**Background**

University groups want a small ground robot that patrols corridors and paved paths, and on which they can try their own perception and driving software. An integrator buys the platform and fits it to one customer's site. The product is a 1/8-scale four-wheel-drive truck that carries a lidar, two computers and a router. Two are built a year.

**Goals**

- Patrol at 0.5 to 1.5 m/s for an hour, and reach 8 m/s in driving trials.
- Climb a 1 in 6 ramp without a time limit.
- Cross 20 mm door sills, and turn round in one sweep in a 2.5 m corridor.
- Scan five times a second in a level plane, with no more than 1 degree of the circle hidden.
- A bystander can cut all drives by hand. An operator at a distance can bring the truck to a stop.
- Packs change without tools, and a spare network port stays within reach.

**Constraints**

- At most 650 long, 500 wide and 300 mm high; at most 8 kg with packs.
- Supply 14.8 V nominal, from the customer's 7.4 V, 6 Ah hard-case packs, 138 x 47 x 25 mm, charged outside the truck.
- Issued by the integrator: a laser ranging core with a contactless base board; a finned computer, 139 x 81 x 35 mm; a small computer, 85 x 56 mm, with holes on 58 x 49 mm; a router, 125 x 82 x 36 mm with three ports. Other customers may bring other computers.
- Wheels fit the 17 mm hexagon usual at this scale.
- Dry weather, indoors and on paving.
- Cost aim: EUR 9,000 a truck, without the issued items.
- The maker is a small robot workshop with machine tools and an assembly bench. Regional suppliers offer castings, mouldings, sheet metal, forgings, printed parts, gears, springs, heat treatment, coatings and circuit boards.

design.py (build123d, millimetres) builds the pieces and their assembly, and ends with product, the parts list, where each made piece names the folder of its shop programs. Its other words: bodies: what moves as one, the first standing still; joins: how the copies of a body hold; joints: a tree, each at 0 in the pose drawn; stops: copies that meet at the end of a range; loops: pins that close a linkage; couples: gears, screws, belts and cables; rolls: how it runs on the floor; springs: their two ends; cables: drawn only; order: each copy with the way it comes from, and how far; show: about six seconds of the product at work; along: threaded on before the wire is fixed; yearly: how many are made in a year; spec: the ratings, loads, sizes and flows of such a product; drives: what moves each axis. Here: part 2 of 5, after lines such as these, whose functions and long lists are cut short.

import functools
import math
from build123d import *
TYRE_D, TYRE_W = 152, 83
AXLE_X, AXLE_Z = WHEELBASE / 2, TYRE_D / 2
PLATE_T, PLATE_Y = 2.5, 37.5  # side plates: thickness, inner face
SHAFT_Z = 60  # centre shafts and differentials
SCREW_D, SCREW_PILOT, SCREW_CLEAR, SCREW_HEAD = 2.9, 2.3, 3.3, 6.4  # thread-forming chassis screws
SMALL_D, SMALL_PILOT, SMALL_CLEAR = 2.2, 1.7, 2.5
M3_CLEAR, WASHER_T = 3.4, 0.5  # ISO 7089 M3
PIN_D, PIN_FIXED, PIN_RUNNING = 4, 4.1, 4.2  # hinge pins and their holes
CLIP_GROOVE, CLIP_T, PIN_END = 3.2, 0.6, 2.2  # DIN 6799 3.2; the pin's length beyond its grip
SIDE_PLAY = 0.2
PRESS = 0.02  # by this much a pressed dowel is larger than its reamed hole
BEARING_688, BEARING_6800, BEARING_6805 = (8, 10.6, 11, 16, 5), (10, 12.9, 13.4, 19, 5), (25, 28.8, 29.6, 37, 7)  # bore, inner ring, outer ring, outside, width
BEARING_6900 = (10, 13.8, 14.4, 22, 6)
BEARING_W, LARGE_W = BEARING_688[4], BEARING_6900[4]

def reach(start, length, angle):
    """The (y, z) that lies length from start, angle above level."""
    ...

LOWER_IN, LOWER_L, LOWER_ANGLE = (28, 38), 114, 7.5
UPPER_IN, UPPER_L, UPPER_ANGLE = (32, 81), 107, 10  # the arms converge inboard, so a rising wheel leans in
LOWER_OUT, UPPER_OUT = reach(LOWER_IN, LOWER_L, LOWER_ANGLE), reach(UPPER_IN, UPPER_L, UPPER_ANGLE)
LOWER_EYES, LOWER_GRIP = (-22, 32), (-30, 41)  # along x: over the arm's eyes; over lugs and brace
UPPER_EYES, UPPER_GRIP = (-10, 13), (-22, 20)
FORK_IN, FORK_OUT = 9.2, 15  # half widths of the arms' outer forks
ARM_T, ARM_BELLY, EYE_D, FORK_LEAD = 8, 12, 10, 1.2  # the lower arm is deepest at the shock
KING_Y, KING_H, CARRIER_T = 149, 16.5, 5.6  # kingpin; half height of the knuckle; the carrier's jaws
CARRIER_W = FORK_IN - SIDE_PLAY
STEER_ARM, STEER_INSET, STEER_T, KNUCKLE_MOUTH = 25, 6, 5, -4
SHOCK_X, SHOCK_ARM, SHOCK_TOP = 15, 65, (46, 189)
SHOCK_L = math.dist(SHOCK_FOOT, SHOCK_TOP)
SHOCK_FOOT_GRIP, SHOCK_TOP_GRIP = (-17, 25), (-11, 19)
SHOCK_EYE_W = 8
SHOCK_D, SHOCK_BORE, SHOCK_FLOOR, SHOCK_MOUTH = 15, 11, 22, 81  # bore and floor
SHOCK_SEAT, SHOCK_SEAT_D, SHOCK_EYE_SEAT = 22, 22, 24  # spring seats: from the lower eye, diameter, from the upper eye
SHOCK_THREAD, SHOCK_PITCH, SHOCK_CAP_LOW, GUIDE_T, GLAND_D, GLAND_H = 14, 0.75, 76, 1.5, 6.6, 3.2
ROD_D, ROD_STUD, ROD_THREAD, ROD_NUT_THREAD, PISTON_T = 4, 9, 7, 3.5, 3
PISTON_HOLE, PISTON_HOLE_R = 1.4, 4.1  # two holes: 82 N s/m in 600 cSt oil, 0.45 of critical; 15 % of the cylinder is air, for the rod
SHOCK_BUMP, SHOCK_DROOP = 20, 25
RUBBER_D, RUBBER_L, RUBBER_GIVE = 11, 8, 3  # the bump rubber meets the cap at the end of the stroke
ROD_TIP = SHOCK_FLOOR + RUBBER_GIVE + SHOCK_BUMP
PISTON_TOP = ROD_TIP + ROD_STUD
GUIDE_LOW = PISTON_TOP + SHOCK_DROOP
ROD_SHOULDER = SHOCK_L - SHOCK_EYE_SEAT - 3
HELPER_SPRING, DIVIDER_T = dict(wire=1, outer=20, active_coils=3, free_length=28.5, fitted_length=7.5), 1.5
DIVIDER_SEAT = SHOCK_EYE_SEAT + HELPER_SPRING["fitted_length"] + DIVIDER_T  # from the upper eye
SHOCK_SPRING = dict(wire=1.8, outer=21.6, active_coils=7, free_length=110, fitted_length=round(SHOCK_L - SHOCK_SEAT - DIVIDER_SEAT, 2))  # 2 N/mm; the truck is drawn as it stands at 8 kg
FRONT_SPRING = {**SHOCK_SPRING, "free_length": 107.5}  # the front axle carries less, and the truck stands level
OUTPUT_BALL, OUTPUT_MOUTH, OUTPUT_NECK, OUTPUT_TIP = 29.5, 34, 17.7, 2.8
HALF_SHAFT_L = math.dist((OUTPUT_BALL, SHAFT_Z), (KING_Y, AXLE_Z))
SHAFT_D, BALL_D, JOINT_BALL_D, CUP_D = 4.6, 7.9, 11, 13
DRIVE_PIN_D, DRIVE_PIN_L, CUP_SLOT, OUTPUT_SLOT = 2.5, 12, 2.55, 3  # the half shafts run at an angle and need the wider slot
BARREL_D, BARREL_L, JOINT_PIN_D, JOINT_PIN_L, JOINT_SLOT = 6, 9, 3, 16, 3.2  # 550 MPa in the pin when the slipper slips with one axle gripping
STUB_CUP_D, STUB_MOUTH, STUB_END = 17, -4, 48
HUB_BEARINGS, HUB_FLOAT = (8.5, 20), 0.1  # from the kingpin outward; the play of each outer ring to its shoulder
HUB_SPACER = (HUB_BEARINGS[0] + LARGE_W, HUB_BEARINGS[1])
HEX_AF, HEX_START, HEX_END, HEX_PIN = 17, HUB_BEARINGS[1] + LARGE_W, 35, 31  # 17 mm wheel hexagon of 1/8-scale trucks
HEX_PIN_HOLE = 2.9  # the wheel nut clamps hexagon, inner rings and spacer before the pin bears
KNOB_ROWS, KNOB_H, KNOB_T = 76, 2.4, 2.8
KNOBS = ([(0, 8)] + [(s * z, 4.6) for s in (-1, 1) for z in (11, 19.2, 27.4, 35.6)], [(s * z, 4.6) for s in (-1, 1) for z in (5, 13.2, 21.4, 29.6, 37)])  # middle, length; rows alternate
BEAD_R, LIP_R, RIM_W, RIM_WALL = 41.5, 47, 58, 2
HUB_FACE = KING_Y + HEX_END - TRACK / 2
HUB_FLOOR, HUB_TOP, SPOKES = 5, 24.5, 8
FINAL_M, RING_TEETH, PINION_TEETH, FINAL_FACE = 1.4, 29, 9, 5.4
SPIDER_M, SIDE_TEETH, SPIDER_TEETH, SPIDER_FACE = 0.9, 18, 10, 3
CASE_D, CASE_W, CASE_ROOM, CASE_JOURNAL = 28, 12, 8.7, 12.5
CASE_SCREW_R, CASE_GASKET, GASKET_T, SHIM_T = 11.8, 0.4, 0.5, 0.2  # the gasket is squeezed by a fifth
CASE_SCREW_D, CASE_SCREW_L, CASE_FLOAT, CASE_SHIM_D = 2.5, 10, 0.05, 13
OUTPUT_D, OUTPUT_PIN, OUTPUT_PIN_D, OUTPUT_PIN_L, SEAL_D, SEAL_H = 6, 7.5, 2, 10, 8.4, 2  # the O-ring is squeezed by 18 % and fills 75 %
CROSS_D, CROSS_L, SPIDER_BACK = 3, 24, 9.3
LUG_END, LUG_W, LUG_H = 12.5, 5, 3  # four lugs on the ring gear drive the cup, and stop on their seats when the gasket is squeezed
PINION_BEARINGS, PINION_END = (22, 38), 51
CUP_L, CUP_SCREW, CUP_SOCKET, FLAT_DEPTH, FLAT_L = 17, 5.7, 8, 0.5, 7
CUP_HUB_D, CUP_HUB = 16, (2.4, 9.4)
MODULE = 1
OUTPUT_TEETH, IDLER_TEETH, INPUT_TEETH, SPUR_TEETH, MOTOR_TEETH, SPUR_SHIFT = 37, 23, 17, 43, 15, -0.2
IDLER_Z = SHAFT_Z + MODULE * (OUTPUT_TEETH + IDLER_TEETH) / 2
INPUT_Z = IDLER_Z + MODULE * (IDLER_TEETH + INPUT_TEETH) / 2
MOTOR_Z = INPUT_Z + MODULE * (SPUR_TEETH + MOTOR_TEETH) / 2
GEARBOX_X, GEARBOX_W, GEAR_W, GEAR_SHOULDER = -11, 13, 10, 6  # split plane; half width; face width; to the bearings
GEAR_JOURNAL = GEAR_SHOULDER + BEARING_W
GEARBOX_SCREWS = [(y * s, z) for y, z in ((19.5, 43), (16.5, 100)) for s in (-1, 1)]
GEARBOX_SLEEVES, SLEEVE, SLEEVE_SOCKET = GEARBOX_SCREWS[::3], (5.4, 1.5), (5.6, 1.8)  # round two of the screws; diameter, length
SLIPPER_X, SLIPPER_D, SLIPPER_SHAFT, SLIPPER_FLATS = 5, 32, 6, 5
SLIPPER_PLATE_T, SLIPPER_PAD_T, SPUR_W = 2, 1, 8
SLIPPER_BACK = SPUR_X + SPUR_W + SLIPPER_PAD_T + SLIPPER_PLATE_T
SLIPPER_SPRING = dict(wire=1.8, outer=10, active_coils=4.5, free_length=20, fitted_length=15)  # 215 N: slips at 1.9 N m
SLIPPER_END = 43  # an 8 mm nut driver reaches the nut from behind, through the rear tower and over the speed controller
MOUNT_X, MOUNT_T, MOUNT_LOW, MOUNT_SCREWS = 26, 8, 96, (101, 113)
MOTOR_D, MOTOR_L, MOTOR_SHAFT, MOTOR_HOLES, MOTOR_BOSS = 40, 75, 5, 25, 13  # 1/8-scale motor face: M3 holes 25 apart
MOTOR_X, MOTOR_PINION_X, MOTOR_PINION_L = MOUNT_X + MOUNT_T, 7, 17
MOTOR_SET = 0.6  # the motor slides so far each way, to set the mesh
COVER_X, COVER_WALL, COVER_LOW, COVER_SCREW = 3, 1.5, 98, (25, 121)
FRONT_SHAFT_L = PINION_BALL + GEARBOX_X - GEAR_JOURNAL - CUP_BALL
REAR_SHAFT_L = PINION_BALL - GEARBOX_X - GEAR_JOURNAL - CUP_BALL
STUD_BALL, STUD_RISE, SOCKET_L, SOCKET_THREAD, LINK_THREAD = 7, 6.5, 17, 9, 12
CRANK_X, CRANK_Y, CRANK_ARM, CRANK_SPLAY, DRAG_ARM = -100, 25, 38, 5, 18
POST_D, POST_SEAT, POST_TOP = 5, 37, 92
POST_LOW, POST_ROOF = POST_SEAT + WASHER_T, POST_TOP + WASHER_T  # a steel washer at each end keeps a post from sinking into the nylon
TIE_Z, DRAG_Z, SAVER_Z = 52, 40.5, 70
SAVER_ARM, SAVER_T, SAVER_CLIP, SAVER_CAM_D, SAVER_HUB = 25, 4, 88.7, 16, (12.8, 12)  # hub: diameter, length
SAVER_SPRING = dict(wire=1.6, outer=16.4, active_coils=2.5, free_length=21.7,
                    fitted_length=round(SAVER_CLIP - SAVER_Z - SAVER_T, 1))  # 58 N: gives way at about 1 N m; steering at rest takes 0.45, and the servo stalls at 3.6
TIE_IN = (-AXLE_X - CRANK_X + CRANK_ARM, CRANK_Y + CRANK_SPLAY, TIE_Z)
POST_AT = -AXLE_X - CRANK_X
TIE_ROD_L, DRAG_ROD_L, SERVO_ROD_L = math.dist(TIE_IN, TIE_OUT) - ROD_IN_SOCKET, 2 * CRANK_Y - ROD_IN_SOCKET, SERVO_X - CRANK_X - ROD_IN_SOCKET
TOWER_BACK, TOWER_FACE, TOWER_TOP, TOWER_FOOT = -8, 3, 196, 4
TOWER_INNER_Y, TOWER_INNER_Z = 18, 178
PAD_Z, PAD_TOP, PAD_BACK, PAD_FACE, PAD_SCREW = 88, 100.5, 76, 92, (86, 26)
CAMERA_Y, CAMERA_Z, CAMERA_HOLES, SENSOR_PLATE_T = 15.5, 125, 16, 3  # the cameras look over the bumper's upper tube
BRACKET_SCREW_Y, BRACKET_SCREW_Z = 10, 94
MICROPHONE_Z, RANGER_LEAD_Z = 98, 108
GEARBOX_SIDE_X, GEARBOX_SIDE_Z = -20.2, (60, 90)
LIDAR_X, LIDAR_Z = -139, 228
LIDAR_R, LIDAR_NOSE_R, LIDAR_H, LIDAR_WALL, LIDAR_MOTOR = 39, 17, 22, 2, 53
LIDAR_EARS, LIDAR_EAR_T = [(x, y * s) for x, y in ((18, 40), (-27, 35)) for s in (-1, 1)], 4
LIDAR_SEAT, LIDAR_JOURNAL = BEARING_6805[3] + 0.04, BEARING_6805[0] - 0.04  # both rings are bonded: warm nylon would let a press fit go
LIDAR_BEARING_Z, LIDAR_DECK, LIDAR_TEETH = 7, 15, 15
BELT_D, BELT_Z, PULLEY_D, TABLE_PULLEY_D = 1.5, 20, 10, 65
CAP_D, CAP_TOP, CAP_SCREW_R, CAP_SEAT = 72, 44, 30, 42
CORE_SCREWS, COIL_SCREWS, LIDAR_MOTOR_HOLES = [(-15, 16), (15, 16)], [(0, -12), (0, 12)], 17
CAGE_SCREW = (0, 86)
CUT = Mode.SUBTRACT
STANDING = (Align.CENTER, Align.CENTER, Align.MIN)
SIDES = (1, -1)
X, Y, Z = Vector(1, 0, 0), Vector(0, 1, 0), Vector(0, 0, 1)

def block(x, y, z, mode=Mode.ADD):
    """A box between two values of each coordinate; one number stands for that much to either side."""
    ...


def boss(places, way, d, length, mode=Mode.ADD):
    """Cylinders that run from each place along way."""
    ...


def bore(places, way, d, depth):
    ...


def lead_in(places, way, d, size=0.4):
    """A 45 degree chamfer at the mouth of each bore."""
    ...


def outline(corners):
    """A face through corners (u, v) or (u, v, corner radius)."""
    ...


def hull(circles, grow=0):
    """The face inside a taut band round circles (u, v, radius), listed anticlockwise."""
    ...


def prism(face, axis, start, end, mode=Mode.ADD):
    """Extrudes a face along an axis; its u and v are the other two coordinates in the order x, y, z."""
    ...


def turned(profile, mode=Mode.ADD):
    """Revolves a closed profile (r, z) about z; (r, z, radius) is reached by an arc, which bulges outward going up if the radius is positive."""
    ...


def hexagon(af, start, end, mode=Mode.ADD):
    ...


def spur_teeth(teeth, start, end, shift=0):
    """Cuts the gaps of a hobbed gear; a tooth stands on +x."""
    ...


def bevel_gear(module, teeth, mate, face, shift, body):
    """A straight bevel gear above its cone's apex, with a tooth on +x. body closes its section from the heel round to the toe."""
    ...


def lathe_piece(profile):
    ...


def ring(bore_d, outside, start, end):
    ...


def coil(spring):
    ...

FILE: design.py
def make_sensor_bracket():
    with BuildPart() as bracket:
        prism(outline([(-30, 101, 2), (-17, 101), (-17, PAD_Z, 2), (17, PAD_Z, 2), (17, 101), (30, 101, 2), (30, CAMERA_Z + 12, 9),
                       (-30, CAMERA_Z + 12, 9)]), "x",
              PAD_BACK - SENSOR_PLATE_T, PAD_BACK)
        bore([(PAD_BACK, s * BRACKET_SCREW_Y, BRACKET_SCREW_Z) for s in SIDES], -X, SCREW_CLEAR, SENSOR_PLATE_T)
        bore([(PAD_BACK, s * CAMERA_Y + t * CAMERA_HOLES / 2, CAMERA_Z) for s in SIDES for t in SIDES], -X, 2.4, SENSOR_PLATE_T)
        prism([hull([(s * CAMERA_Y + t * 3, CAMERA_Z + 7, 2) for t in SIDES]) for s in SIDES], "x", PAD_BACK - SENSOR_PLATE_T, PAD_BACK, CUT)  # for the cameras' leads
        bore((PAD_BACK, 0, RANGER_LEAD_Z), -X, 5, SENSOR_PLATE_T)
    return bracket.part


# ======== Suspension: arms lie along z from their inner pin, which is the x axis

def fork_lead_in(length):
    """Opens the mouth of an arm's outer fork."""
    tip = length + EYE_D / 2
    prism(outline([(-FORK_IN, tip - 2), (FORK_IN, tip - 2), (FORK_IN + FORK_LEAD, tip), (-FORK_IN - FORK_LEAD, tip)]), "y", -EYE_D, EYE_D, CUT)


def eye_lead_in(eyes):
    """Eases an arm's inner eyes in between the bulkhead's lugs."""
    prism([outline([(x, 2 - EYE_D / 2), (x, -EYE_D / 2), (x + s * FORK_LEAD, -EYE_D / 2)]) for x, s in zip(eyes, SIDES)], "y", -EYE_D, EYE_D, CUT)


def make_lower_arm():
    (back, front), (left, right), crotch = LOWER_EYES, SHOCK_FOOT_GRIP, LOWER_L - 12
    with BuildPart() as arm:
        prism(outline([(back, 0), (back + 10, 0), (back + 10, 9, 2), (front - 10, 9, 2), (front - 10, 0), (front, 0), (front, 14),
                       (right, SHOCK_ARM - 9), (right, SHOCK_ARM + 9), (FORK_OUT, crotch - 2), (FORK_OUT, LOWER_L),
                       (FORK_IN, LOWER_L), (FORK_IN, crotch, 1), (-FORK_IN, crotch, 1), (-FORK_IN, LOWER_L), (-FORK_OUT, LOWER_L),
                       (-FORK_OUT, crotch - 2), (left, SHOCK_ARM + 9), (left, SHOCK_ARM - 9), (back, 14)]), "y", -ARM_BELLY / 2, ARM_BELLY / 2)
        side = [(ARM_T / 2, 0), (ARM_T / 2, 14), (ARM_BELLY / 2, SHOCK_ARM - 20), (ARM_BELLY / 2, SHOCK_ARM + 15), (ARM_T / 2, crotch + 2), (ARM_T / 2, LOWER_L)]
        prism(outline(side + [(-y, z) for y, z in side[::-1]]), "x", back, front, Mode.INTERSECT)
        boss([(back, 0, 0), (front - 10, 0, 0)], X, EYE_D, 10)
        boss([(-FORK_OUT, 0, LOWER_L), (FORK_IN, 0, LOWER_L)], X, EYE_D, FORK_OUT - FORK_IN)
        block((SHOCK_X - SHOCK_EYE_W / 2 - SIDE_PLAY, SHOCK_X + SHOCK_EYE_W / 2 + SIDE_PLAY), ARM_T, (SHOCK_ARM - 10, SHOCK_ARM + 10), CUT)
        prism([outline([(-12, 14, 1.5), (22, 14, 1.5), (5, 29, 1.5)]), outline([(-15.5, 18, 1.5), (1, 32, 1.5), (-12, 48, 1.5)]),
               outline([(25.5, 18, 1.5), (9, 32, 1.5), (21, 48, 1.5)]),
               outline([(5, 35, 1.5), (16, 51, 1.5), (-8, 51, 1.5)]), outline([(-10, 80, 1.5), (14, 80, 1.5), (8, 95, 1.5), (-8, 95, 1.5)])], "y", -ARM_T, ARM_T, CUT)
        fork_lead_in(LOWER_L)
        eye_lead_in(LOWER_EYES)
        bore([(-30, 0, 0), (-30, 0, LOWER_L)], X, PIN_RUNNING, 70)
        bore((-30, 0, SHOCK_ARM), X, PIN_FIXED, 70)
    return arm.part


def make_upper_arm():
    (back, front), crotch = UPPER_EYES, UPPER_L - 11
    with BuildPart() as arm:
        prism(outline([(back, 0), (front, 0), (front, 7), (2, 30, 10), (2, crotch - 13, 6), (FORK_OUT, crotch - 4, 3), (FORK_OUT, UPPER_L),
                       (FORK_IN, UPPER_L), (FORK_IN, crotch, 1), (-FORK_IN, crotch, 1),
                       (-FORK_IN, UPPER_L), (-FORK_OUT, UPPER_L), (-FORK_OUT, crotch - 4, 3), (-6, crotch - 13, 6), (-6, 30, 10), (back, 10)]), "y",
              -ARM_T / 2, ARM_T / 2)
        boss((back, 0, 0), X, EYE_D, front - back)
        boss([(-FORK_OUT, 0, UPPER_L), (FORK_IN, 0, UPPER_L)], X, EYE_D, FORK_OUT - FORK_IN)
        prism(outline([(-5.5, 8, 1), (7, 8, 1), (-2, 25, 1)]), "y", -ARM_T, ARM_T, CUT)
        fork_lead_in(UPPER_L)
        eye_lead_in(UPPER_EYES)
        bore([(-30, 0, 0), (-30, 0, UPPER_L)], X, PIN_RUNNING, 70)
    return arm.part


def make_hub_carrier():  # about the kingpin, x outward
    pins = [(y - KING_Y, z - AXLE_Z) for y, z in (LOWER_OUT, UPPER_OUT)]
    jaw = KING_H + SIDE_PLAY
    with BuildPart() as carrier:
        for s in SIDES:
            prism(outline([(-17, -CARRIER_W), (6.5, -CARRIER_W, 7), (6.5, CARRIER_W, 7), (-17, CARRIER_W)]), "z", s * jaw, s * (jaw + CARRIER_T))
        block((-17, -11), CARRIER_W, jaw)
        boss([(x, -CARRIER_W, z) for x, z in pins], Y, 9, 2 * CARRIER_W)
        prism(hull([(0, z, 4.5) for z in (-10, 8)]), "x", -18, -10, CUT)  # the half shaft swings in here
        for s in SIDES:  # the steering arm clears these up to 40 degrees
            prism(outline([(-11, s * 7.5), (-11, s * CARRIER_W), (-16, s * CARRIER_W)]), "z", -STEER_T / 2 - 1, STEER_T / 2 + 1, CUT)
        bore([(x, -10, z) for x, z in pins], Y, PIN_FIXED, 20)
        bore((0, 0, -30), Z, PIN_RUNNING, 60)
    return carrier.part


def make_knuckle():  # about the kingpin, which is the y axis; z outward
    end, seat_d = HUB_BEARINGS[1] + LARGE_W, BEARING_6900[3]
    with BuildPart() as knuckle:
        turned([(0, KNUCKLE_MOUTH), (12.8, KNUCKLE_MOUTH), (14.8, 2), (14.8, end - 1), (13.8, end), (0, end)])
        boss((0, -KING_H, 0), Y, 11, 2 * KING_H)
        prism(hull([(-STEER_ARM, -STEER_INSET, 4.5), (-11, 6, 5.5)]), "y", -STEER_T / 2, STEER_T / 2)
        bore((0, 0, -6), Z, seat_d + 0.3, 6 + HUB_BEARINGS[0] - 1)
        bore((0, 0, HUB_SPACER[0] + HUB_FLOAT), -Z, seat_d, 2 * LARGE_W)
        bore((0, 0, HUB_SPACER[1] - HUB_FLOAT), Z, seat_d, 2 * LARGE_W)
        bore((0, 0, 0), Z, 19, end)
        lead_in((0, 0, end), -Z, seat_d)
        bore((0, -KING_H, 0), Y, 4, 2 * KING_H)
        bore((-STEER_ARM, -STEER_T, -STEER_INSET), Y, 3.2, 2 * STEER_T)
    return knuckle.part


def pin_profile(grip):
    """A pin with an E-clip groove at each end of its grip, and end play for the printed pieces between them."""
    near, far = -SIDE_PLAY, -SIDE_PLAY - CLIP_T - 0.05
    end = [(0, -PIN_END), (PIN_D / 2 - 0.3, -PIN_END), (PIN_D / 2, 0.3 - PIN_END), (PIN_D / 2, far), (CLIP_GROOVE / 2, far), (CLIP_GROOVE / 2, near),
           (PIN_D / 2, near)]
    return end + [(r, grip - z) for r, z in end[::-1]]


LONG_GRIP, MIDDLE_GRIP, SHORT_GRIP = LOWER_GRIP[1] - LOWER_GRIP[0], UPPER_GRIP[1] - UPPER_GRIP[0], 2 * FORK_OUT


def make_long_pin():
    return lathe_piece(pin_profile(LONG_GRIP))


def make_middle_pin():
    return lathe_piece(pin_profile(MIDDLE_GRIP))


def make_short_pin():
    return lathe_piece(pin_profile(SHORT_GRIP))


# ======== Shocks: z runs from the lower eye, whose pin is the x axis

SHOCK_TANG_D, SHOCK_TANG = 11, 12  # the eyes are turned round, then milled flat on both sides
SHOCK_BODY = [(0, -4.5), (3, -4.5), (SHOCK_TANG_D / 2, -2), (SHOCK_TANG_D / 2, SHOCK_TANG), (SHOCK_D / 2, SHOCK_TANG + 2),
              (SHOCK_D / 2, SHOCK_SEAT - 3), (SHOCK_SEAT_D / 2, SHOCK_SEAT - 3), (SHOCK_SEAT_D / 2, SHOCK_SEAT),
              (SHOCK_D / 2, SHOCK_SEAT), (SHOCK_D / 2, SHOCK_CAP_LOW - 3), (SHOCK_THREAD / 2, SHOCK_CAP_LOW - 3),
              (SHOCK_THREAD / 2, SHOCK_MOUTH - 0.6), (SHOCK_THREAD / 2 - 0.6, SHOCK_MOUTH), (SHOCK_BORE / 2, SHOCK_MOUTH),
              (SHOCK_BORE / 2, SHOCK_FLOOR), (0, SHOCK_FLOOR)]
GLAND_LOW = SHOCK_MOUTH + GUIDE_T
RUBBER_LOW = GLAND_LOW + GLAND_H + 1.5 + SHOCK_BUMP
SHOCK_CAP = [(SHOCK_THREAD / 2, SHOCK_CAP_LOW), (8.25, SHOCK_CAP_LOW), (8.25, GLAND_LOW + GLAND_H + 0.8), (7.55, GLAND_LOW + GLAND_H + 1.5),
             (2.1, GLAND_LOW + GLAND_H + 1.5), (2.1, GLAND_LOW + GLAND_H), (GLAND_D / 2, GLAND_LOW + GLAND_H), (GLAND_D / 2, GLAND_LOW),
             (SHOCK_THREAD / 2, GLAND_LOW)]
ROD_GUIDE = [(2.05, GUIDE_LOW), (5.2, GUIDE_LOW), (5.45, GUIDE_LOW + 0.25), (5.45, SHOCK_MOUTH), (6.35, SHOCK_MOUTH), (6.35, GLAND_LOW), (2.05, GLAND_LOW)]  # its flange seals the cap
PISTON = [(1.55, PISTON_TOP - PISTON_T), (SHOCK_BORE / 2 - 0.08, PISTON_TOP - PISTON_T), (SHOCK_BORE / 2 - 0.08, PISTON_TOP), (1.55, PISTON_TOP)]
SHOCK_ROD = [(0, ROD_TIP), (1.1, ROD_TIP), (1.5, ROD_TIP + 0.4), (1.5, PISTON_TOP), (ROD_D / 2, PISTON_TOP),
             (ROD_D / 2, ROD_SHOULDER + ROD_THREAD - 0.5), (1.5, ROD_SHOULDER + ROD_THREAD), (0, ROD_SHOULDER + ROD_THREAD)]
EYE_THREAD_DEPTH, EYE_FLAT, EYE_RIB_T, EYE_RIB_FOOT, EYE_RIB_R = 12, 9, 2, 7, 3
SHOCK_EYE = [(0, -SHOCK_EYE_SEAT - 3), (8.3, -SHOCK_EYE_SEAT - 3), (8.8, -SHOCK_EYE_SEAT - 2.5), (8.8, -SHOCK_EYE_SEAT),
             (SHOCK_SEAT_D / 2, -SHOCK_EYE_SEAT), (SHOCK_SEAT_D / 2, 2 - SHOCK_EYE_SEAT), (4, -11.5), (4, -8), (SHOCK_TANG_D / 2, -6),
             (SHOCK_TANG_D / 2, 2), (3, 4.5), (0, 4.5)]


def make_shock_body():
    with BuildPart() as body:
        turned(SHOCK_BODY)
        for s in SIDES:
            block((s * SHOCK_EYE_W / 2, s * 9), 9, (-5, SHOCK_TANG), CUT)
        bore((-5, 0, 0), X, PIN_RUNNING, 10)
    return body.part


def make_shock_cap():
    return lathe_piece(SHOCK_CAP)


def make_rod_guide():
    return lathe_piece(ROD_GUIDE)


def make_piston():
    with BuildPart() as piston:
        turned(PISTON)
        bore([(s * PISTON_HOLE_R, 0, PISTON_TOP) for s in SIDES], -Z, PISTON_HOLE, PISTON_T)
    return piston.part


def make_shock_rod():
    return lathe_piece(SHOCK_ROD)


def make_shock_eye():  # about the upper pin, with the spring's seat
    with BuildPart() as eye:
        turned(SHOCK_EYE)
        for s in SIDES:
            block((s * SHOCK_EYE_W / 2, s * 9), 9, (-EYE_FLAT, 5), CUT)
        bore((-5, 0, 0), X, PIN_RUNNING, 10)
        half, far = EYE_RIB_T / 2, SHOCK_SEAT_D
        between = outline([(half, far), (half, EYE_RIB_FOOT, EYE_RIB_R), (EYE_RIB_FOOT, half, EYE_RIB_R), (far, half)])  # four gussets are left standing
        prism([between.rotate(Axis.Z, a) for a in range(0, 360, 90)], "z", SHOCK_EYE[5][1], 0, CUT)
        bore((0, 0, SHOCK_EYE[0][1]), Z, ROD_D, EYE_THREAD_DEPTH)
    return eye.part


def make_shock_spring():
    return coil(SHOCK_SPRING)


def make_front_shock_spring():
    return coil(FRONT_SPRING)


def make_helper_spring():
    return coil(HELPER_SPRING)


def make_spring_divider():  # about the upper pin
    top, low, spigot, rim = SHOCK_EYE[0][1], RUBBER_LOW + RUBBER_L - SHOCK_L, 8.7, SHOCK_SPRING["outer"] / 2
    return lathe_piece([(ROD_D / 2 + 0.15, low), (spigot - 0.5, low), (spigot, low + 0.5), (spigot, -DIVIDER_SEAT), (rim, -DIVIDER_SEAT), (rim, DIVIDER_T - DIVIDER_SEAT),
                        (spigot, DIVIDER_T - DIVIDER_SEAT), (spigot, top - 0.5), (spigot - 0.5, top), (4.4, top), (4.4, top - 2.4), (ROD_D / 2 + 0.15, top - 2.4)])


# ======== Steering: bellcranks stand about their post, with the tie rod's arm toward -x

def crank_arms(side):
    for tip, low in (((-CRANK_ARM, side * CRANK_SPLAY), TIE_Z + STUD_RISE), ((DRAG_ARM, 0), DRAG_Z + STUD_RISE)):
        prism(hull([(0, 0, 5.4), (*tip, 4.5)]), "z", low, low + STEER_T)
        bore((*tip, low), Z, 3.2, STEER_T)
    bore((0, 0, POST_LOW), Z, POST_D + 0.2, POST_TOP - POST_LOW)


def saver_ridge(mode):
    """A 90 degree V across the whole cam: its flanks lead back to the middle from a quarter turn either way."""
    half = SAVER_CAM_D / 2 + 1
    prism(outline([(-half, SAVER_Z - half), (half, SAVER_Z - half), (0, SAVER_Z)]), "x", -half, half, mode)


def make_bellcrank():
    with BuildPart() as crank:
        boss((0, 0, POST_LOW + SIDE_PLAY), Z, 11, POST_TOP - POST_LOW - 2 * SIDE_PLAY)
        crank_arms(-1)
    return crank.part


def make_saver_crank():
    """The bellcrank that the servo works, through a sprung V cam that gives way under a blow."""
    foot = SAVER_Z - SAVER_CAM_D / 2 - 1
    with BuildPart() as crank:
        saver_ridge(Mode.ADD)
        boss((0, 0, SAVER_Z), -Z, SAVER_CAM_D, SAVER_CAM_D, Mode.INTERSECT)
        turned([(0, POST_LOW + SIDE_PLAY), (5.5, POST_LOW + SIDE_PLAY), (5.5, foot - 3), (SAVER_CAM_D / 2, foot), (5, foot), (5, SAVER_CLIP), (4, SAVER_CLIP),
                (4, SAVER_CLIP + 1.05), (5, SAVER_CLIP + 1.05), (5, POST_TOP - SIDE_PLAY - 0.5), (4.5, POST_TOP - SIDE_PLAY), (0, POST_TOP - SIDE_PLAY)])
        crank_arms(1)
    return crank.part


def make_saver_arm():
    with BuildPart() as arm:
        boss((0, 0, SAVER_Z), -Z, SAVER_CAM_D, SAVER_CAM_D / 2 - 1)
        saver_ridge(CUT)
        prism(hull([(0, 0, 9), (0, -SAVER_ARM, 4.5)]), "z", SAVER_Z, SAVER_Z + SAVER_T)
        boss((0, 0, SAVER_Z), Z, *SAVER_HUB)
        bore((0, 0, SAVER_Z - SAVER_CAM_D), Z, 10.25, 2 * SAVER_CAM_D)
        boss((0, -SAVER_ARM, SAVER_Z), -Z, 9, 2)
        bore((0, -SAVER_ARM, SAVER_Z - 2), Z, 4, SAVER_T + 2)  # for a heat-set insert: the pinion's cup leaves no room for a nut
    return arm.part


def make_saver_spring():
    return coil(SAVER_SPRING)


POST_THREAD = 9
STEERING_POST = [(0, POST_LOW), (POST_D / 2 - 0.3, POST_LOW), (POST_D / 2, POST_LOW + 0.3), (POST_D / 2, POST_TOP - 0.3),
                 (POST_D / 2 - 0.3, POST_TOP), (0, POST_TOP)]


def make_steering_post():
    with BuildPart() as post:
        turned(STEERING_POST)
        bore((0, 0, POST_LOW), Z, 3, POST_THREAD)
        bore((0, 0, POST_TOP), -Z, 3, POST_THREAD)
    return post.part


def make_toe_bracket():
    """Takes the bellcranks' place at the rear axle."""
    low = TIE_Z + STUD_RISE
    with BuildPart() as bracket:
        block((POST_AT - 4, POST_AT + 4), CRANK_Y, (POST_SEAT, POST_SEAT + 12))
        for s in SIDES:
            boss((POST_AT, s * CRANK_Y, POST_SEAT), Z, 12, low + STEER_T - POST_SEAT)
            prism(hull([(POST_AT, s * CRANK_Y, 5.8), (TIE_IN[0], s * TIE_IN[1], 4.5)]), "z", low, low + STEER_T)
            prism(outline([(POST_AT, POST_SEAT + 4), (TIE_IN[0] - 10, low + 1), (POST_AT, low + 1)]), "y", s * CRANK_Y, s * (CRANK_Y + 4))
        bore([(TIE_IN[0], s * TIE_IN[1], low) for s in SIDES], Z, 3.2, STEER_T)
        bore([(POST_AT, s * CRANK_Y, POST_SEAT) for s in SIDES], Z, SCREW_PILOT, 12)
    return bracket.part


LINK_D = 4


def link_rod(length):
    """Threaded M4 at both ends."""
    return lathe_piece([(0, 0), (LINK_D / 2 - 0.4, 0), (LINK_D / 2, 0.4), (LINK_D / 2, length - 0.4), (LINK_D / 2 - 0.4, length), (0, length)])


def make_tie_rod():
    return link_rod(TIE_ROD_L)


def make_drag_rod():
    return link_rod(DRAG_ROD_L)


def make_servo_rod():
    return link_rod(SERVO_ROD_L)


# ======== Wheels: z outward from the tyre's middle

TYRE_WALL, CROWN_R = 2.5, 175
TREAD_R = TYRE_D / 2 - KNOB_H
SHOULDER_R = TREAD_R - 4.3


def tyre_section(inset):
    """The carcass from bead to bead, inset by a wall."""
    edge, bead = TYRE_W / 2 - inset, RIM_W / 2 - 2 - inset * 1.6
    half = [(BEAD_R, bead), (LIP_R + 0.5 + inset * 0.3, bead)] + ([] if inset else [(LIP_R + 0.5, RIM_W / 2 + 1)]) + [(58, edge - 0.5, -25),
            (SHOULDER_R - 3 - inset / 2, edge), (SHOULDER_R - inset, edge - 3 + inset / 2, -4)]
    low = [(r, -z) + ((-a[0],) if a else ()) for r, z, *a in half]
    high = [(r, z) + (low[k + 1][2:] if k + 1 < len(half) else (CROWN_R,)) for k, (r, z, *a) in enumerate(half)]
    return low + high[::-1]


def make_tyre():
    pitch = 720 / KNOB_ROWS
    with BuildPart() as sector:
        turned(tyre_section(0))
        for s in SIDES:  # a ring on each sidewall
            turned([(59.5, s * (TYRE_W / 2 - 1)), (60, s * TYRE_W / 2), (61, s * TYRE_W / 2), (61.5, s * (TYRE_W / 2 - 1))])
        turned(tyre_section(TYRE_WALL), CUT)
        prism(outline([(0, 0), (TYRE_D, 0), reach((0, 0), TYRE_D, pitch)]), "z", -TYRE_W, TYRE_W, Mode.INTERSECT)
        for row, pattern in enumerate(KNOBS):
            for z, length in pattern:
                with Locations(Rot(0, 0, pitch * (row - 0.5) / 2 + pitch / 2) * Location((TREAD_R - 1 - z * z / (2 * CROWN_R), 0, z),
                        (0, -math.degrees(z / CROWN_R), 0))):
                    Box(KNOB_H + 1, KNOB_T, length, align=(Align.MIN, Align.CENTER, Align.CENTER))
    first = sector.part.solid()
    return first.fuse(*[first.rotate(Axis.Z, pitch * k) for k in range(1, KNOB_ROWS // 2)], glue=True)


def make_tyre_insert():
    return lathe_piece([(BEAD_R, -22.5), (50, -22.5), (60, -36), (SHOULDER_R - TYRE_WALL, -36), (SHOULDER_R - TYRE_WALL, 36, CROWN_R), (60, 36),
                        (50, 22.5), (BEAD_R, 22.5)])


def make_rim():
    edge, inner, floor = RIM_W / 2, BEAD_R - RIM_WALL, HUB_FACE + HUB_FLOOR
    with BuildPart() as rim:
        turned([(inner, -edge), (LIP_R, -edge), (LIP_R, 2 - edge), (BEAD_R, 2 - edge), (BEAD_R, edge - 2), (LIP_R, edge - 2), (LIP_R, edge),
                (LIP_R - 1.5, edge), (LIP_R - 2, edge - 0.6), (LIP_R - 3.5, edge - 0.6), (LIP_R - 4, edge),
                (inner + 1, edge), (inner, edge - 1), (inner, 20), (inner - 2.5, 19), (inner - 2.5, 12), (inner, 9)])
        turned([(0, HUB_FACE - 8), (13, HUB_FACE - 8), (13, 18), (10, 20), (10, HUB_TOP), (8.2, HUB_TOP), (8.2, floor), (0, floor)])
        fork = [hull([(11.5, s * 1.6, 1.5), (inner - 1.5, s * 7.5, 1.2)]) for s in SIDES]
        prism([f.rotate(Axis.Z, 360 * k / SPOKES) for k in range(SPOKES) for f in fork], "z", 9.5, 18.5)
        hexagon(HEX_AF + 0.2, HUB_FACE - 8, HUB_FACE, CUT)
        lead_in((0, 0, HUB_FACE - 8), Z, 19.5, 0.6)
        bore((0, 0, HUB_FACE), Z, 6.4, HUB_FLOOR)
    return rim.part


# ======== Half shafts: the stub axle and hexagon lie along z from the kingpin

STUB_R, STUB_SHOULDER, STUB_BORE = BEARING_6900[0] / 2, 6.75, JOINT_BALL_D / 2 + 0.1
STUB_AXLE = [(STUB_BORE + 2.3, STUB_MOUTH), (STUB_CUP_D / 2, STUB_MOUTH), (STUB_CUP_D / 2, HUB_BEARINGS[0] - 0.6), (STUB_SHOULDER, HUB_BEARINGS[0] - 0.6),
             (STUB_SHOULDER, HUB_BEARINGS[0]), (STUB_R, HUB_BEARINGS[0]), (STUB_R, HEX_END - 1), (STUB_R - 0.5, HEX_END - 0.5),
             (3, HEX_END - 0.5), (3, STUB_END - 0.6), (2.4, STUB_END), (0, STUB_END), (0, STUB_BORE), (STUB_BORE, STUB_BORE), (STUB_BORE, STUB_MOUTH + 2.3)]
WHEEL_HEX = [(STUB_R + 0.05, HEX_START), (STUB_SHOULDER, HEX_START), (STUB_SHOULDER, HEX_START + 1), (10, HEX_START + 1), (10, HEX_END), (STUB_R + 0.05, HEX_END)]
HUB_TUBE = (2 * STUB_R + 0.1, 13)  # bore, outside


def make_stub_axle():
    with BuildPart() as axle:
        turned(STUB_AXLE)
        bore((-10, 0, 0), X, JOINT_PIN_D - PRESS, 20)
        bore((0, -10, HEX_PIN), Y, DRIVE_PIN_D - PRESS, 20)
    return axle.part


def make_wheel_hexagon():
    with BuildPart() as hub:
        turned(WHEEL_HEX)
        hexagon(HEX_AF, HEX_START, HEX_END, Mode.INTERSECT)
        bore((0, -10, HEX_PIN), Y, HEX_PIN_HOLE, 20)
    return hub.part


def make_hub_spacer():
    return ring(*HUB_TUBE, *HUB_SPACER)


def ball_end(d):
    """From the flat on a ball's tip, over the ball and down a 45 degree cone to the shank; z from the ball's centre."""
    r, tip = d / 2, d / 2 - 0.3
    return [(math.sqrt(r * r - tip * tip), -tip), (r / math.sqrt(2), r / math.sqrt(2), r), (SHAFT_D / 2, r * math.sqrt(2) - SHAFT_D / 2)]


def ball_shaft(length, first_d):
    """A shaft with a ball at each end, from the first ball's centre."""
    first, (tip, side, neck) = ball_end(first_d), ball_end(BALL_D)
    return [(0, first[0][1]), *first, (neck[0], length - neck[1]), (side[0], length - side[1]), (tip[0], length - tip[1], side[2]), (0, length - tip[1])]


JOINT_SLOT_END, JOINT_WEB, JOINT_RELIEF = 3.4, 1.4, 5  # the joint bends 41 degrees: full lock at either end of the suspension's travel


def make_half_shaft():
    """The first ball is slit for the joint pin and bored for the barrel; the second carries a drive pin."""
    with BuildPart() as shaft:
        turned(ball_shaft(HALF_SHAFT_L, JOINT_BALL_D))
        bore((0, -6, 0), Y, BARREL_D, 12)
        block(6, JOINT_SLOT / 2, (-6, JOINT_SLOT_END), CUT)
        for s in SIDES:
            block((s * JOINT_WEB, s * 6), JOINT_SLOT / 2, (0, JOINT_RELIEF), CUT)
        bore((0, -6, HALF_SHAFT_L), Y, DRIVE_PIN_D - PRESS, 12)
    return shaft.part


BARREL_R = BARREL_D / 2 - 0.02
BARREL = [(0, -BARREL_L / 2), (BARREL_R - 0.4, -BARREL_L / 2), (BARREL_R, 0.4 - BARREL_L / 2), (BARREL_R, BARREL_L / 2 - 0.4), (BARREL_R - 0.4, BARREL_L / 2),
          (0, BARREL_L / 2)]


def make_joint_barrel():
    with BuildPart() as barrel:
        turned(BARREL)
        bore((-BARREL_D, 0, 0), X, JOINT_PIN_D + 0.05, 2 * BARREL_D)
    return barrel.part


def centre_shaft(length):
    with BuildPart() as shaft:
        turned(ball_shaft(length, BALL_D))
        bore([(0, -6, 0), (0, -6, length)], Y, DRIVE_PIN_D - PRESS, 12)
    return shaft.part


def make_front_shaft():
    return centre_shaft(FRONT_SHAFT_L)


def make_rear_shaft():
    return centre_shaft(REAR_SHAFT_L)


DRIVE_CUP = [(4, 0), (5.25, 0), (5.25, 0.5), (CUP_D / 2, 0.5), (CUP_D / 2, CUP_HUB[0]), (CUP_HUB_D / 2, CUP_HUB[0]), (CUP_HUB_D / 2, CUP_HUB[1]),
             (CUP_D / 2, CUP_HUB[1]), (CUP_D / 2, CUP_L - 0.4), (CUP_D / 2 - 0.4, CUP_L), (4.8, CUP_L), (4, CUP_L - 0.8)]
CUP_SLOT_START, CUP_SLOT_LEAD = 10.2, 0.8


def make_drive_cup():
    with BuildPart() as cup:
        turned(DRIVE_CUP)
        block(CUP_D, CUP_SLOT / 2, (CUP_SLOT_START, CUP_L), CUT)
        prism(outline([(s * (CUP_SLOT / 2 + t), CUP_L - CUP_SLOT_LEAD + t) for s, t in ((-1, 0), (1, 0), (1, CUP_SLOT_LEAD), (-1, CUP_SLOT_LEAD))]), "x",
              -CUP_D, CUP_D, CUT)  # leads the drive pin in
        bore((0, 0, CUP_SCREW), X, 4, CUP_HUB_D)
    return cup.part


# ======== Differentials: z along the axle, the ring gear at +z

OUTPUT_FLOOR, OUTPUT_SLOT_START = 21.5, 23.5
OUTPUT_FLARE_R, OUTPUT_FLARE_L = 5.7, 3.5  # the mouth's cone clears the half shaft with the bump rubber squeezed

DIFF_OUTPUT = [(0, OUTPUT_TIP), (2.5, OUTPUT_TIP), (OUTPUT_D / 2 - 0.03, OUTPUT_TIP + 0.8), (OUTPUT_D / 2 - 0.03, OUTPUT_NECK),
               (CUP_D / 2 - 0.5, OUTPUT_NECK), (CUP_D / 2, OUTPUT_NECK + 0.5), (CUP_D / 2, OUTPUT_MOUTH),
               (OUTPUT_FLARE_R, OUTPUT_MOUTH), (4.1, OUTPUT_MOUTH - OUTPUT_FLARE_L), (4.1, OUTPUT_FLOOR), (0, OUTPUT_FLOOR)]
CASE_SCREWS = [(CASE_SCREW_R * math.cos(math.radians(a)), CASE_SCREW_R * math.sin(math.radians(a))) for a in range(45, 360, 90)]


def make_differential_output():
    with BuildPart() as output:
        turned(DIFF_OUTPUT)
        block(CUP_D, OUTPUT_SLOT / 2, (OUTPUT_SLOT_START, OUTPUT_MOUTH), CUT)
        bore((-4, 0, OUTPUT_PIN), X, OUTPUT_PIN_D + 0.05, 8)
    return output.part


def case_end(s):
    """From the case's shoulder round the bearing's journal and through the bore to the O-ring's recess."""
    shoulder, end = CASE_JOURNAL - SHIM_T, CASE_JOURNAL + BEARING_W
    return [(r, s * z) for r, z in ((6.3, CASE_W), (6.3, shoulder), (5, shoulder), (5, end - 0.3), (4.7, end), (OUTPUT_D / 2, end),
                                    (OUTPUT_D / 2, CASE_ROOM + SEAL_H), (SEAL_D / 2, CASE_ROOM + SEAL_H), (SEAL_D / 2, CASE_ROOM))]


def arms_of_cross(start, end, width, r):
    """Four tongues with round outer corners, one along each half of the cross pins."""
    tongue = outline([(start, -width / 2), (end, -width / 2, r), (end, width / 2, r), (start, width / 2)])
    return [tongue.rotate(Axis.Z, a) for a in range(0, 360, 90)]


CASE_TOP, CASE_BORE, CASE_THREAD, FILL_THREAD = CASE_ROOM - CASE_GASKET, 18.5, 8, 4
DIFF_CUP = [(CASE_BORE / 2, CASE_TOP), (CASE_D / 2, CASE_TOP), (CASE_D / 2, 1.5 - CASE_W), (CASE_D / 2 - 1.5, -CASE_W), *case_end(-1), (CASE_BORE / 2, -CASE_ROOM)]
CASE_POCKETS = {"pocket for a small bevel": (SPIDER_BACK + 0.6, 11.8, 2, -6.6), "seat for a lug": (LUG_END + 0.2, LUG_W + 0.05, 1, CASE_ROOM - LUG_H),
                "slot for a cross pin": (LUG_END + 0.2, CROSS_D + 0.05, 1, -CROSS_D / 2)}  # end, width, corner radius, floor


def make_differential_cup():
    with BuildPart() as cup:
        turned(DIFF_CUP)
        for end, width, r, floor in CASE_POCKETS.values():
            prism(arms_of_cross(6, end, width, r), "z", floor, CASE_TOP, CUT)
        bore([(x, y, CASE_TOP) for x, y in CASE_SCREWS], -Z, CASE_SCREW_D, CASE_THREAD + 1.5)
        bore((CASE_D / 2, 0, -OUTPUT_PIN), -X, 3, CASE_D / 2 - CASE_BORE / 2 + 0.2)  # the output's pin and the oil go in here
    return cup.part


GASKET_BORE = 19


def make_differential_gasket():
    with BuildPart() as gasket:
        add(ring(GASKET_BORE, CASE_D, 0, GASKET_T))
        prism(arms_of_cross(6, LUG_END + 0.1, LUG_W + 0.2, 1), "z", 0, GASKET_T, CUT)
        bore([(x, y, 0) for x, y in CASE_SCREWS], Z, CASE_SCREW_D + 0.1, GASKET_T)
    return gasket.part


CROSS_PIN = [(0, -CROSS_L / 2), (CROSS_D / 2 - 0.3, -CROSS_L / 2), (CROSS_D / 2, 0.3 - CROSS_L / 2), (CROSS_D / 2, CROSS_L / 2 - 0.3),
             (CROSS_D / 2 - 0.3, CROSS_L / 2), (0, CROSS_L / 2)]
CROSS_NOTCH = CROSS_D + 0.1


def make_cross_pin():
    with BuildPart() as pin:
        turned(CROSS_PIN)
        block((0, CROSS_D), CROSS_D, CROSS_NOTCH / 2, CUT)
    return pin.part


def make_ring_gear():
    with BuildPart() as gear:
        bevel_gear(FINAL_M, RING_TEETH, PINION_TEETH, FINAL_FACE, -0.35, lambda heel,
                   toe: [(heel[0] + 0.1, CASE_W - 2), (heel[0] - 3, CASE_W), *case_end(1), (CASE_D / 2 + 0.1, CASE_ROOM), (CASE_D / 2 + 0.1, toe[1] + 0.3)])
        prism(arms_of_cross(10, LUG_END, LUG_W, 1), "z", CASE_ROOM - LUG_H, CASE_ROOM)
        block(OUTPUT_PIN_D / 2 + 0.1, (0, LUG_END), (CASE_ROOM - LUG_H, CASE_ROOM), CUT)  # the output's pin slides in through this lug
        bore([(x, y, CASE_ROOM) for x, y in CASE_SCREWS], Z, CASE_SCREW_D + 0.2, 4)
        lead_in([(x, y, CASE_W) for x, y in CASE_SCREWS], -Z, CASE_SCREW_D, 1.2)
    return gear.part


def shaft_flat(start, end):
    """For a drive cup's set screw, on +x."""
    block((4 - FLAT_DEPTH, 5), 4, (start, end), CUT)


def make_bevel_pinion():
    shoulder, step = PINION_BEARINGS[0] - SHIM_T, PINION_BEARINGS[0] + LARGE_W
    with BuildPart() as gear:
        bevel_gear(FINAL_M, PINION_TEETH, RING_TEETH, FINAL_FACE, 0.35, lambda heel,
                   toe: [(6.5, heel[1] + 0.2), (6.5, shoulder), (5, shoulder), (5, step - 0.4), (4.6, step), (4, step), (4, PINION_END - CUP_SOCKET),
                         (3.98, PINION_END - CUP_SOCKET + 0.1),
                         (3.98, PINION_END - 0.4), (3.6, PINION_END), (0, PINION_END), (0, toe[1])])
        block(4, (4 - FLAT_DEPTH, 5), (PINION_END - FLAT_L, PINION_END), CUT)  # for the drive cup's set screw
    return gear.part


def make_side_gear():
    back = CASE_ROOM - SHIM_T
    with BuildPart() as gear:
        bevel_gear(SPIDER_M, SIDE_TEETH, SPIDER_TEETH, SPIDER_FACE, -0.2, lambda heel,
                   toe: [(heel[0], heel[1] + 0.8), (6.5, back - 1), (6.5, back), (OUTPUT_D / 2, back), (OUTPUT_D / 2, toe[1])])
        block(OUTPUT_PIN_L / 2 + 0.1, OUTPUT_PIN_D / 2 + 0.05, (OUTPUT_PIN - OUTPUT_PIN_D / 2, back), CUT)
    return gear.part


def make_spider_gear():
    with BuildPart() as gear:
        bevel_gear(SPIDER_M, SPIDER_TEETH, SIDE_TEETH, SPIDER_FACE, 0.2, lambda heel,
                   toe: [(heel[0], SPIDER_BACK), (CROSS_D / 2 + 0.04, SPIDER_BACK), (CROSS_D / 2 + 0.04, toe[1])])
    return gear.part


# ======== Gearbox and slipper: shafts lie along z from the split plane

GEARS = ((SHAFT_Z, OUTPUT_TEETH), (IDLER_Z, IDLER_TEETH), (INPUT_Z, INPUT_TEETH))


def tip_radius(teeth, shift=0):
    return MODULE * (teeth / 2 + 1 + shift)


def gear_shaft(teeth, low, high):
    """A gear cut on its shaft; low and high carry the profile on from the two bearing seats."""
    side = [(4, GEAR_SHOULDER), (5.25, GEAR_SHOULDER), (5.25, GEAR_W / 2), (tip_radius(teeth), GEAR_W / 2)]
    return [(r, -z) for r, z in low[::-1] + side] + side[::-1] + high


def shaft_end(z):
    """Beyond the bearing's seat the shaft is eased for a drive cup."""
    if z == GEAR_JOURNAL:
        return [(4, z - 0.4), (3.6, z), (0, z)]
    return [(4, GEAR_JOURNAL), (3.95, GEAR_JOURNAL + 0.1), (3.95, z - 0.4), (3.6, z), (0, z)]


OUTPUT_END = GEAR_JOURNAL + CUP_SOCKET
SLIPPER_SHOULDER, SLIPPER_THREAD = SLIPPER_X - GEARBOX_X, SLIPPER_BACK + 6 - GEARBOX_X
OUTPUT_GEAR = gear_shaft(OUTPUT_TEETH, shaft_end(OUTPUT_END), shaft_end(OUTPUT_END))
IDLER_GEAR = gear_shaft(IDLER_TEETH, shaft_end(GEAR_JOURNAL), shaft_end(GEAR_JOURNAL))
INPUT_GEAR = gear_shaft(INPUT_TEETH, shaft_end(GEAR_JOURNAL),
                        [(4, SLIPPER_SHOULDER - 0.3), (3.7, SLIPPER_SHOULDER), (SLIPPER_SHAFT / 2 - 0.03, SLIPPER_SHOULDER),
                         (SLIPPER_SHAFT / 2 - 0.03, SLIPPER_THREAD - 0.5), (2.5, SLIPPER_THREAD),
                                                               (2.5, SLIPPER_END - GEARBOX_X - 0.5), (2, SLIPPER_END - GEARBOX_X),
                                                               (0, SLIPPER_END - GEARBOX_X)])
SPUR_GEAR = [(SLIPPER_SHAFT / 2, 0), (tip_radius(SPUR_TEETH, SPUR_SHIFT), 0), (tip_radius(SPUR_TEETH, SPUR_SHIFT), SPUR_W), (SLIPPER_SHAFT / 2, SPUR_W)]
PINION_HUB_D, PINION_SCREW = 12.6, 13.5
MOTOR_PINION = [(MOTOR_SHAFT / 2, 0), (tip_radius(MOTOR_TEETH, -SPUR_SHIFT), 0), (tip_radius(MOTOR_TEETH, -SPUR_SHIFT), GEAR_W),
                (PINION_HUB_D / 2, GEAR_W), (PINION_HUB_D / 2, MOTOR_PINION_L), (MOTOR_SHAFT / 2, MOTOR_PINION_L)]


def make_output_gear():
    with BuildPart() as gear:
        turned(OUTPUT_GEAR)
        spur_teeth(OUTPUT_TEETH, -GEAR_W / 2, GEAR_W / 2)
        for s in SIDES:
            shaft_flat(s * (OUTPUT_END - FLAT_L), s * OUTPUT_END)
    return gear.part


def make_idler_gear():
    with BuildPart() as gear:
        turned(IDLER_GEAR)
        spur_teeth(IDLER_TEETH, -GEAR_W / 2, GEAR_W / 2)
    return gear.part


def make_input_gear():
    with BuildPart() as gear:
        turned(INPUT_GEAR)
        spur_teeth(INPUT_TEETH, -GEAR_W / 2, GEAR_W / 2)
        for s in SIDES:  # flats that key the slipper plates
            block((s * SLIPPER_FLATS / 2, s * 4), 4, (SLIPPER_SHOULDER, SLIPPER_THREAD), CUT)
    return gear.part


def make_spur_gear():
    with BuildPart() as gear:
        turned(SPUR_GEAR)
        spur_teeth(SPUR_TEETH, 0, SPUR_W, SPUR_SHIFT)
    return gear.part


def make_motor_pinion():
    with BuildPart() as gear:
        turned(MOTOR_PINION)
        spur_teeth(MOTOR_TEETH, 0, GEAR_W, -SPUR_SHIFT)
        bore((0, 0, PINION_SCREW), X, 4, 8)
    return gear.part


SLIPPER_HOLE, SLIPPER_PAD_BORE = (SLIPPER_SHAFT + 0.1, SLIPPER_FLATS + 0.1), 18


def make_slipper_plate():
    with BuildPart() as plate:
        with BuildSketch():
            Circle(SLIPPER_HOLE[0] / 2)
            Rectangle(SLIPPER_HOLE[1], SLIPPER_D, mode=Mode.INTERSECT)
        key = extrude(amount=SLIPPER_PLATE_T, mode=Mode.PRIVATE)
        boss((0, 0, 0), Z, SLIPPER_D, SLIPPER_PLATE_T)
        add(key, mode=CUT)
    return plate.part


def make_slipper_pad():
    return ring(SLIPPER_PAD_BORE, SLIPPER_D, 0, SLIPPER_PAD_T)


def make_slipper_spring():
    return coil(SLIPPER_SPRING)


SPUR_ROOM = tip_radius(SPUR_TEETH, SPUR_SHIFT) + 1.5


def spur_trough():
    """Guards the spur gear below the gear cover."""
    with BuildPart(mode=Mode.PRIVATE) as trough:
        boss((GEARBOX_X + GEARBOX_W - 1, 0, INPUT_Z), X, 2 * (SPUR_ROOM + COVER_WALL), MOUNT_X - GEARBOX_X - GEARBOX_W + 0.5)
        bore((COVER_X + COVER_WALL - 0.3, 0, INPUT_Z), X, 2 * SPUR_ROOM, MOUNT_X)
        block((GEARBOX_X, MOUNT_X), PLATE_Y, (COVER_LOW - 0.5, MOTOR_Z), CUT)
    return trough.part


def gearbox_half(s):
    """In place on the truck; s is -1 for the front half, which the side plates carry."""
    x = lambda depth: GEARBOX_X + s * depth
    with BuildPart() as half:
        prism(hull([(0, z, tip_radius(teeth) + 3.5) for z, teeth in GEARS[::2]]), "x", x(0), x(GEARBOX_W))
        boss([(x(0), y, z) for y, z in GEARBOX_SCREWS], X * s, 8, 6 if s > 0 else 11)
        if s < 0:
            for z in GEARBOX_SIDE_Z:
                block((x(GEARBOX_W), x(4)), PLATE_Y, (z - 4.5, z + 4.5))
        else:
            block((CAGE_SCREW[0] - 4.5, CAGE_SCREW[0] + 4.2), PLATE_Y, (CAGE_SCREW[1] - 4.5, CAGE_SCREW[1] + 4.5))
            add(spur_trough())
        prism(hull([(0, z, tip_radius(teeth) + 1) for z, teeth in GEARS[::2]]), "x", x(0), x(GEAR_SHOULDER - 0.4), CUT)
        seats = [(x(0), 0, z) for z, teeth in GEARS]
        bore(seats, X * s, BEARING_688[3], GEAR_JOURNAL)
        bore(seats, X * s, 14, GEAR_JOURNAL + 0.6)
        bore(seats[::2] if s > 0 else seats[:1], X * s, 14, 20)
        lead_in([(x(GEAR_SHOULDER - 0.4), 0, z) for z, teeth in GEARS], X * s, BEARING_688[3])
        sleeves = [(x(0), y, z) for y, z in GEARBOX_SLEEVES]  # they locate the halves, and are milled with the bearing seats
        boss(sleeves, -X, *(SLEEVE if s > 0 else SLEEVE_SOCKET), Mode.ADD if s > 0 else CUT)
        bore([(x(-2), y, z) for y, z in GEARBOX_SCREWS], X * s, SCREW_CLEAR if s > 0 else SCREW_PILOT, 13)
        if s > 0:
            bore([(x(6), y, z) for y, z in GEARBOX_SCREWS], X, SCREW_HEAD, 10)
        for t in SIDES:
            bore([(GEARBOX_SIDE_X, t * PLATE_Y, z) for z in GEARBOX_SIDE_Z] if s < 0 else (CAGE_SCREW[0], t * PLATE_Y, CAGE_SCREW[1]), Y * -t,
                 SCREW_PILOT, 11.5)
    return half.part


def make_front_gearbox():
    return gearbox_half(-1)


def make_rear_gearbox():
    return gearbox_half(1)


MOUNT_OUTLINE = [(-PLATE_Y, MOUNT_LOW, 1), (PLATE_Y, MOUNT_LOW, 1), (PLATE_Y, 119, 3), (21, 130, 8), (21, MOTOR_Z + 17, 12), (-21, MOTOR_Z + 17, 12),
                 (-21, 130, 8), (-PLATE_Y, 119, 3)]
MOUNT_BORES = [(0, INPUT_Z, 14), *[(s * COVER_SCREW[0], COVER_SCREW[1], M3_CLEAR) for s in SIDES]]
MOUNT_SLOTS = [[(x, MOTOR_Z + t * MOTOR_SET, d / 2) for t in SIDES] for x, d in ((0, MOTOR_BOSS + 0.1), *[(s * MOTOR_HOLES / 2, M3_CLEAR) for s in SIDES])]
MOUNT_THREAD = 9


def make_motor_mount():  # lying flat, the motor on its upper face
    with BuildPart() as mount:
        prism(outline(MOUNT_OUTLINE), "z", 0, MOUNT_T)
        for x, y, d in MOUNT_BORES:
            bore((x, y, 0), Z, d, MOUNT_T)
        prism([hull(slot) for slot in MOUNT_SLOTS], "z", 0, MOUNT_T, CUT)
        for s in SIDES:
            bore([(s * PLATE_Y, y, MOUNT_T / 2) for y in MOUNT_SCREWS], X * -s, 3, MOUNT_THREAD)
    return mount.part


def make_gear_cover():
    """Keeps leads and fingers out of spur gear and pinion; the motor mount and the trough on the gearbox close it."""
    hood, bosses = [(0, INPUT_Z, SPUR_ROOM), (0, MOTOR_Z, 16)], [(MOUNT_X, s * COVER_SCREW[0], COVER_SCREW[1]) for s in SIDES]
    with BuildPart() as cover:
        prism(hull(hood, COVER_WALL), "x", COVER_X, MOUNT_X)
        block((COVER_X, MOUNT_X), SPUR_ROOM + COVER_WALL, (COVER_LOW, INPUT_Z))
        boss(bosses, -X, 7, 12)
        prism(hull(hood), "x", COVER_X + COVER_WALL, MOUNT_X, CUT)
        block((COVER_X + COVER_WALL, MOUNT_X), SPUR_ROOM, (COVER_LOW, INPUT_Z), CUT)
        block((COVER_X, MOUNT_X), PLATE_Y, (SHAFT_Z, COVER_LOW), CUT)
        prism(hull([(0, COVER_LOW, 5), (0, INPUT_Z, 5)]), "x", COVER_X, MOUNT_X, CUT)  # it drops over the slipper's shaft
        bore(bosses, -X, SCREW_PILOT, 10)
    return cover.part


# ======== Lidar: about its axis, the motor toward -x

LIDAR_OUTLINE = [(0, 0, LIDAR_R), (-LIDAR_MOTOR, 0, LIDAR_NOSE_R)]
CAP_SCREWS = [(CAP_SCREW_R * math.cos(math.radians(a)), CAP_SCREW_R * math.sin(math.radians(a))) for a in (30, 150, 270)]


def make_lidar_bracket():
    back = -AXLE_X - TOWER_BACK - LIDAR_X
    low = TOWER_INNER_Z - LIDAR_Z - 8
    with BuildPart() as bracket:
        block((back, back + 4), 25.5, (low, -1))
        for (x, y) in LIDAR_EARS:
            prism(hull([(back + 5, math.copysign(18, y), 6), (x, y, 5)]), "z", -4, 0)
        block((back - 2, back + 12), 25.5, (-4, 0))
        boss([(x, y, 0) for x, y in LIDAR_EARS], -Z, 7, 9)
        for s in SIDES:
            prism(outline([(back + 3, low), (back + 11, low), (back + 12, -15), (back + 20, -3), (back + 3, -3)]), "y", s * 22.5, s * 25.5)
        bore([(back, s * TOWER_INNER_Y, TOWER_INNER_Z - LIDAR_Z) for s in SIDES], X, SCREW_CLEAR, 4)
        bore([(x, y, 0) for x, y in LIDAR_EARS], -Z, SCREW_PILOT, 9)
    return bracket.part


def make_lidar_base():
    seat = LIDAR_BEARING_Z + BEARING_6805[4]
    with BuildPart() as base:
        prism(hull(LIDAR_OUTLINE), "z", 0, LIDAR_H)
        chamfer(base.edges().group_by(Axis.Z)[0], 1.5)
        prism(hull(LIDAR_OUTLINE, -LIDAR_WALL), "z", LIDAR_DECK + 2, LIDAR_H, CUT)
        bore((0, 0, LIDAR_WALL + 2), Z, 2 * (LIDAR_R - LIDAR_WALL) - 1, LIDAR_H)
        prism([hull([(x * 0.8, y * 0.55, 5.4), (x, y, 5)]) for x, y in LIDAR_EARS], "z", 0, LIDAR_EAR_T)
        bore((-LIDAR_MOTOR, 0, 0), Z, 26, LIDAR_DECK)  # the motor hangs under the deck
        block((-LIDAR_R - 2, 1 - LIDAR_R), 0.75, (LIDAR_DECK, LIDAR_H - 1))  # rib in the nose, between the belt's two runs
        boss((0, 0, LIDAR_WALL), Z, 42, seat - LIDAR_WALL)
        for k in range(LIDAR_TEETH):  # the fork reads these; the first is half as wide
            with Locations(Rot(0, 0, 360 * k / LIDAR_TEETH) * Pos(25.75, 0, LIDAR_WALL)):
                Box(1.5, 5.4 if k else 2.7, 10, align=STANDING)
        bore((0, 0, LIDAR_BEARING_Z), Z, LIDAR_SEAT, 8)
        lead_in((0, 0, seat), -Z, LIDAR_SEAT)
        bore((0, 0, LIDAR_BEARING_Z - 0.7), Z, 34, 8)
        bore((0, 0, 0), Z, 16.6, LIDAR_BEARING_Z)  # the base board's coil comes in from below
        bore([(x, y, 0) for x, y in COIL_SCREWS], Z, SMALL_PILOT, LIDAR_BEARING_Z)
        bore((-LIDAR_MOTOR, 0, 0), Z, 6.3, LIDAR_H)
        bore([(-LIDAR_MOTOR, s * LIDAR_MOTOR_HOLES / 2, 0) for s in SIDES], Z, 2.3, LIDAR_H)
        bore([(x, y, 0) for x, y in LIDAR_EARS], Z, SCREW_CLEAR, LIDAR_EAR_T)
        bore([(x, y, LIDAR_EAR_T) for x, y in LIDAR_EARS], Z, SCREW_HEAD, LIDAR_H)
    return base.part


def belt_groove(pitch_d, flange):
    """From under a pulley's lower flange to the underside of its upper one."""
    floor, r = (pitch_d - BELT_D) / 2, BELT_D / 2 + 0.1
    return [(floor + flange, BELT_Z - 2), (floor + flange, BELT_Z - r - 0.1), (floor + r, BELT_Z - r), (floor, BELT_Z, -r), (floor + r, BELT_Z + r, -r),
            (floor + flange, BELT_Z + r + 0.1)]
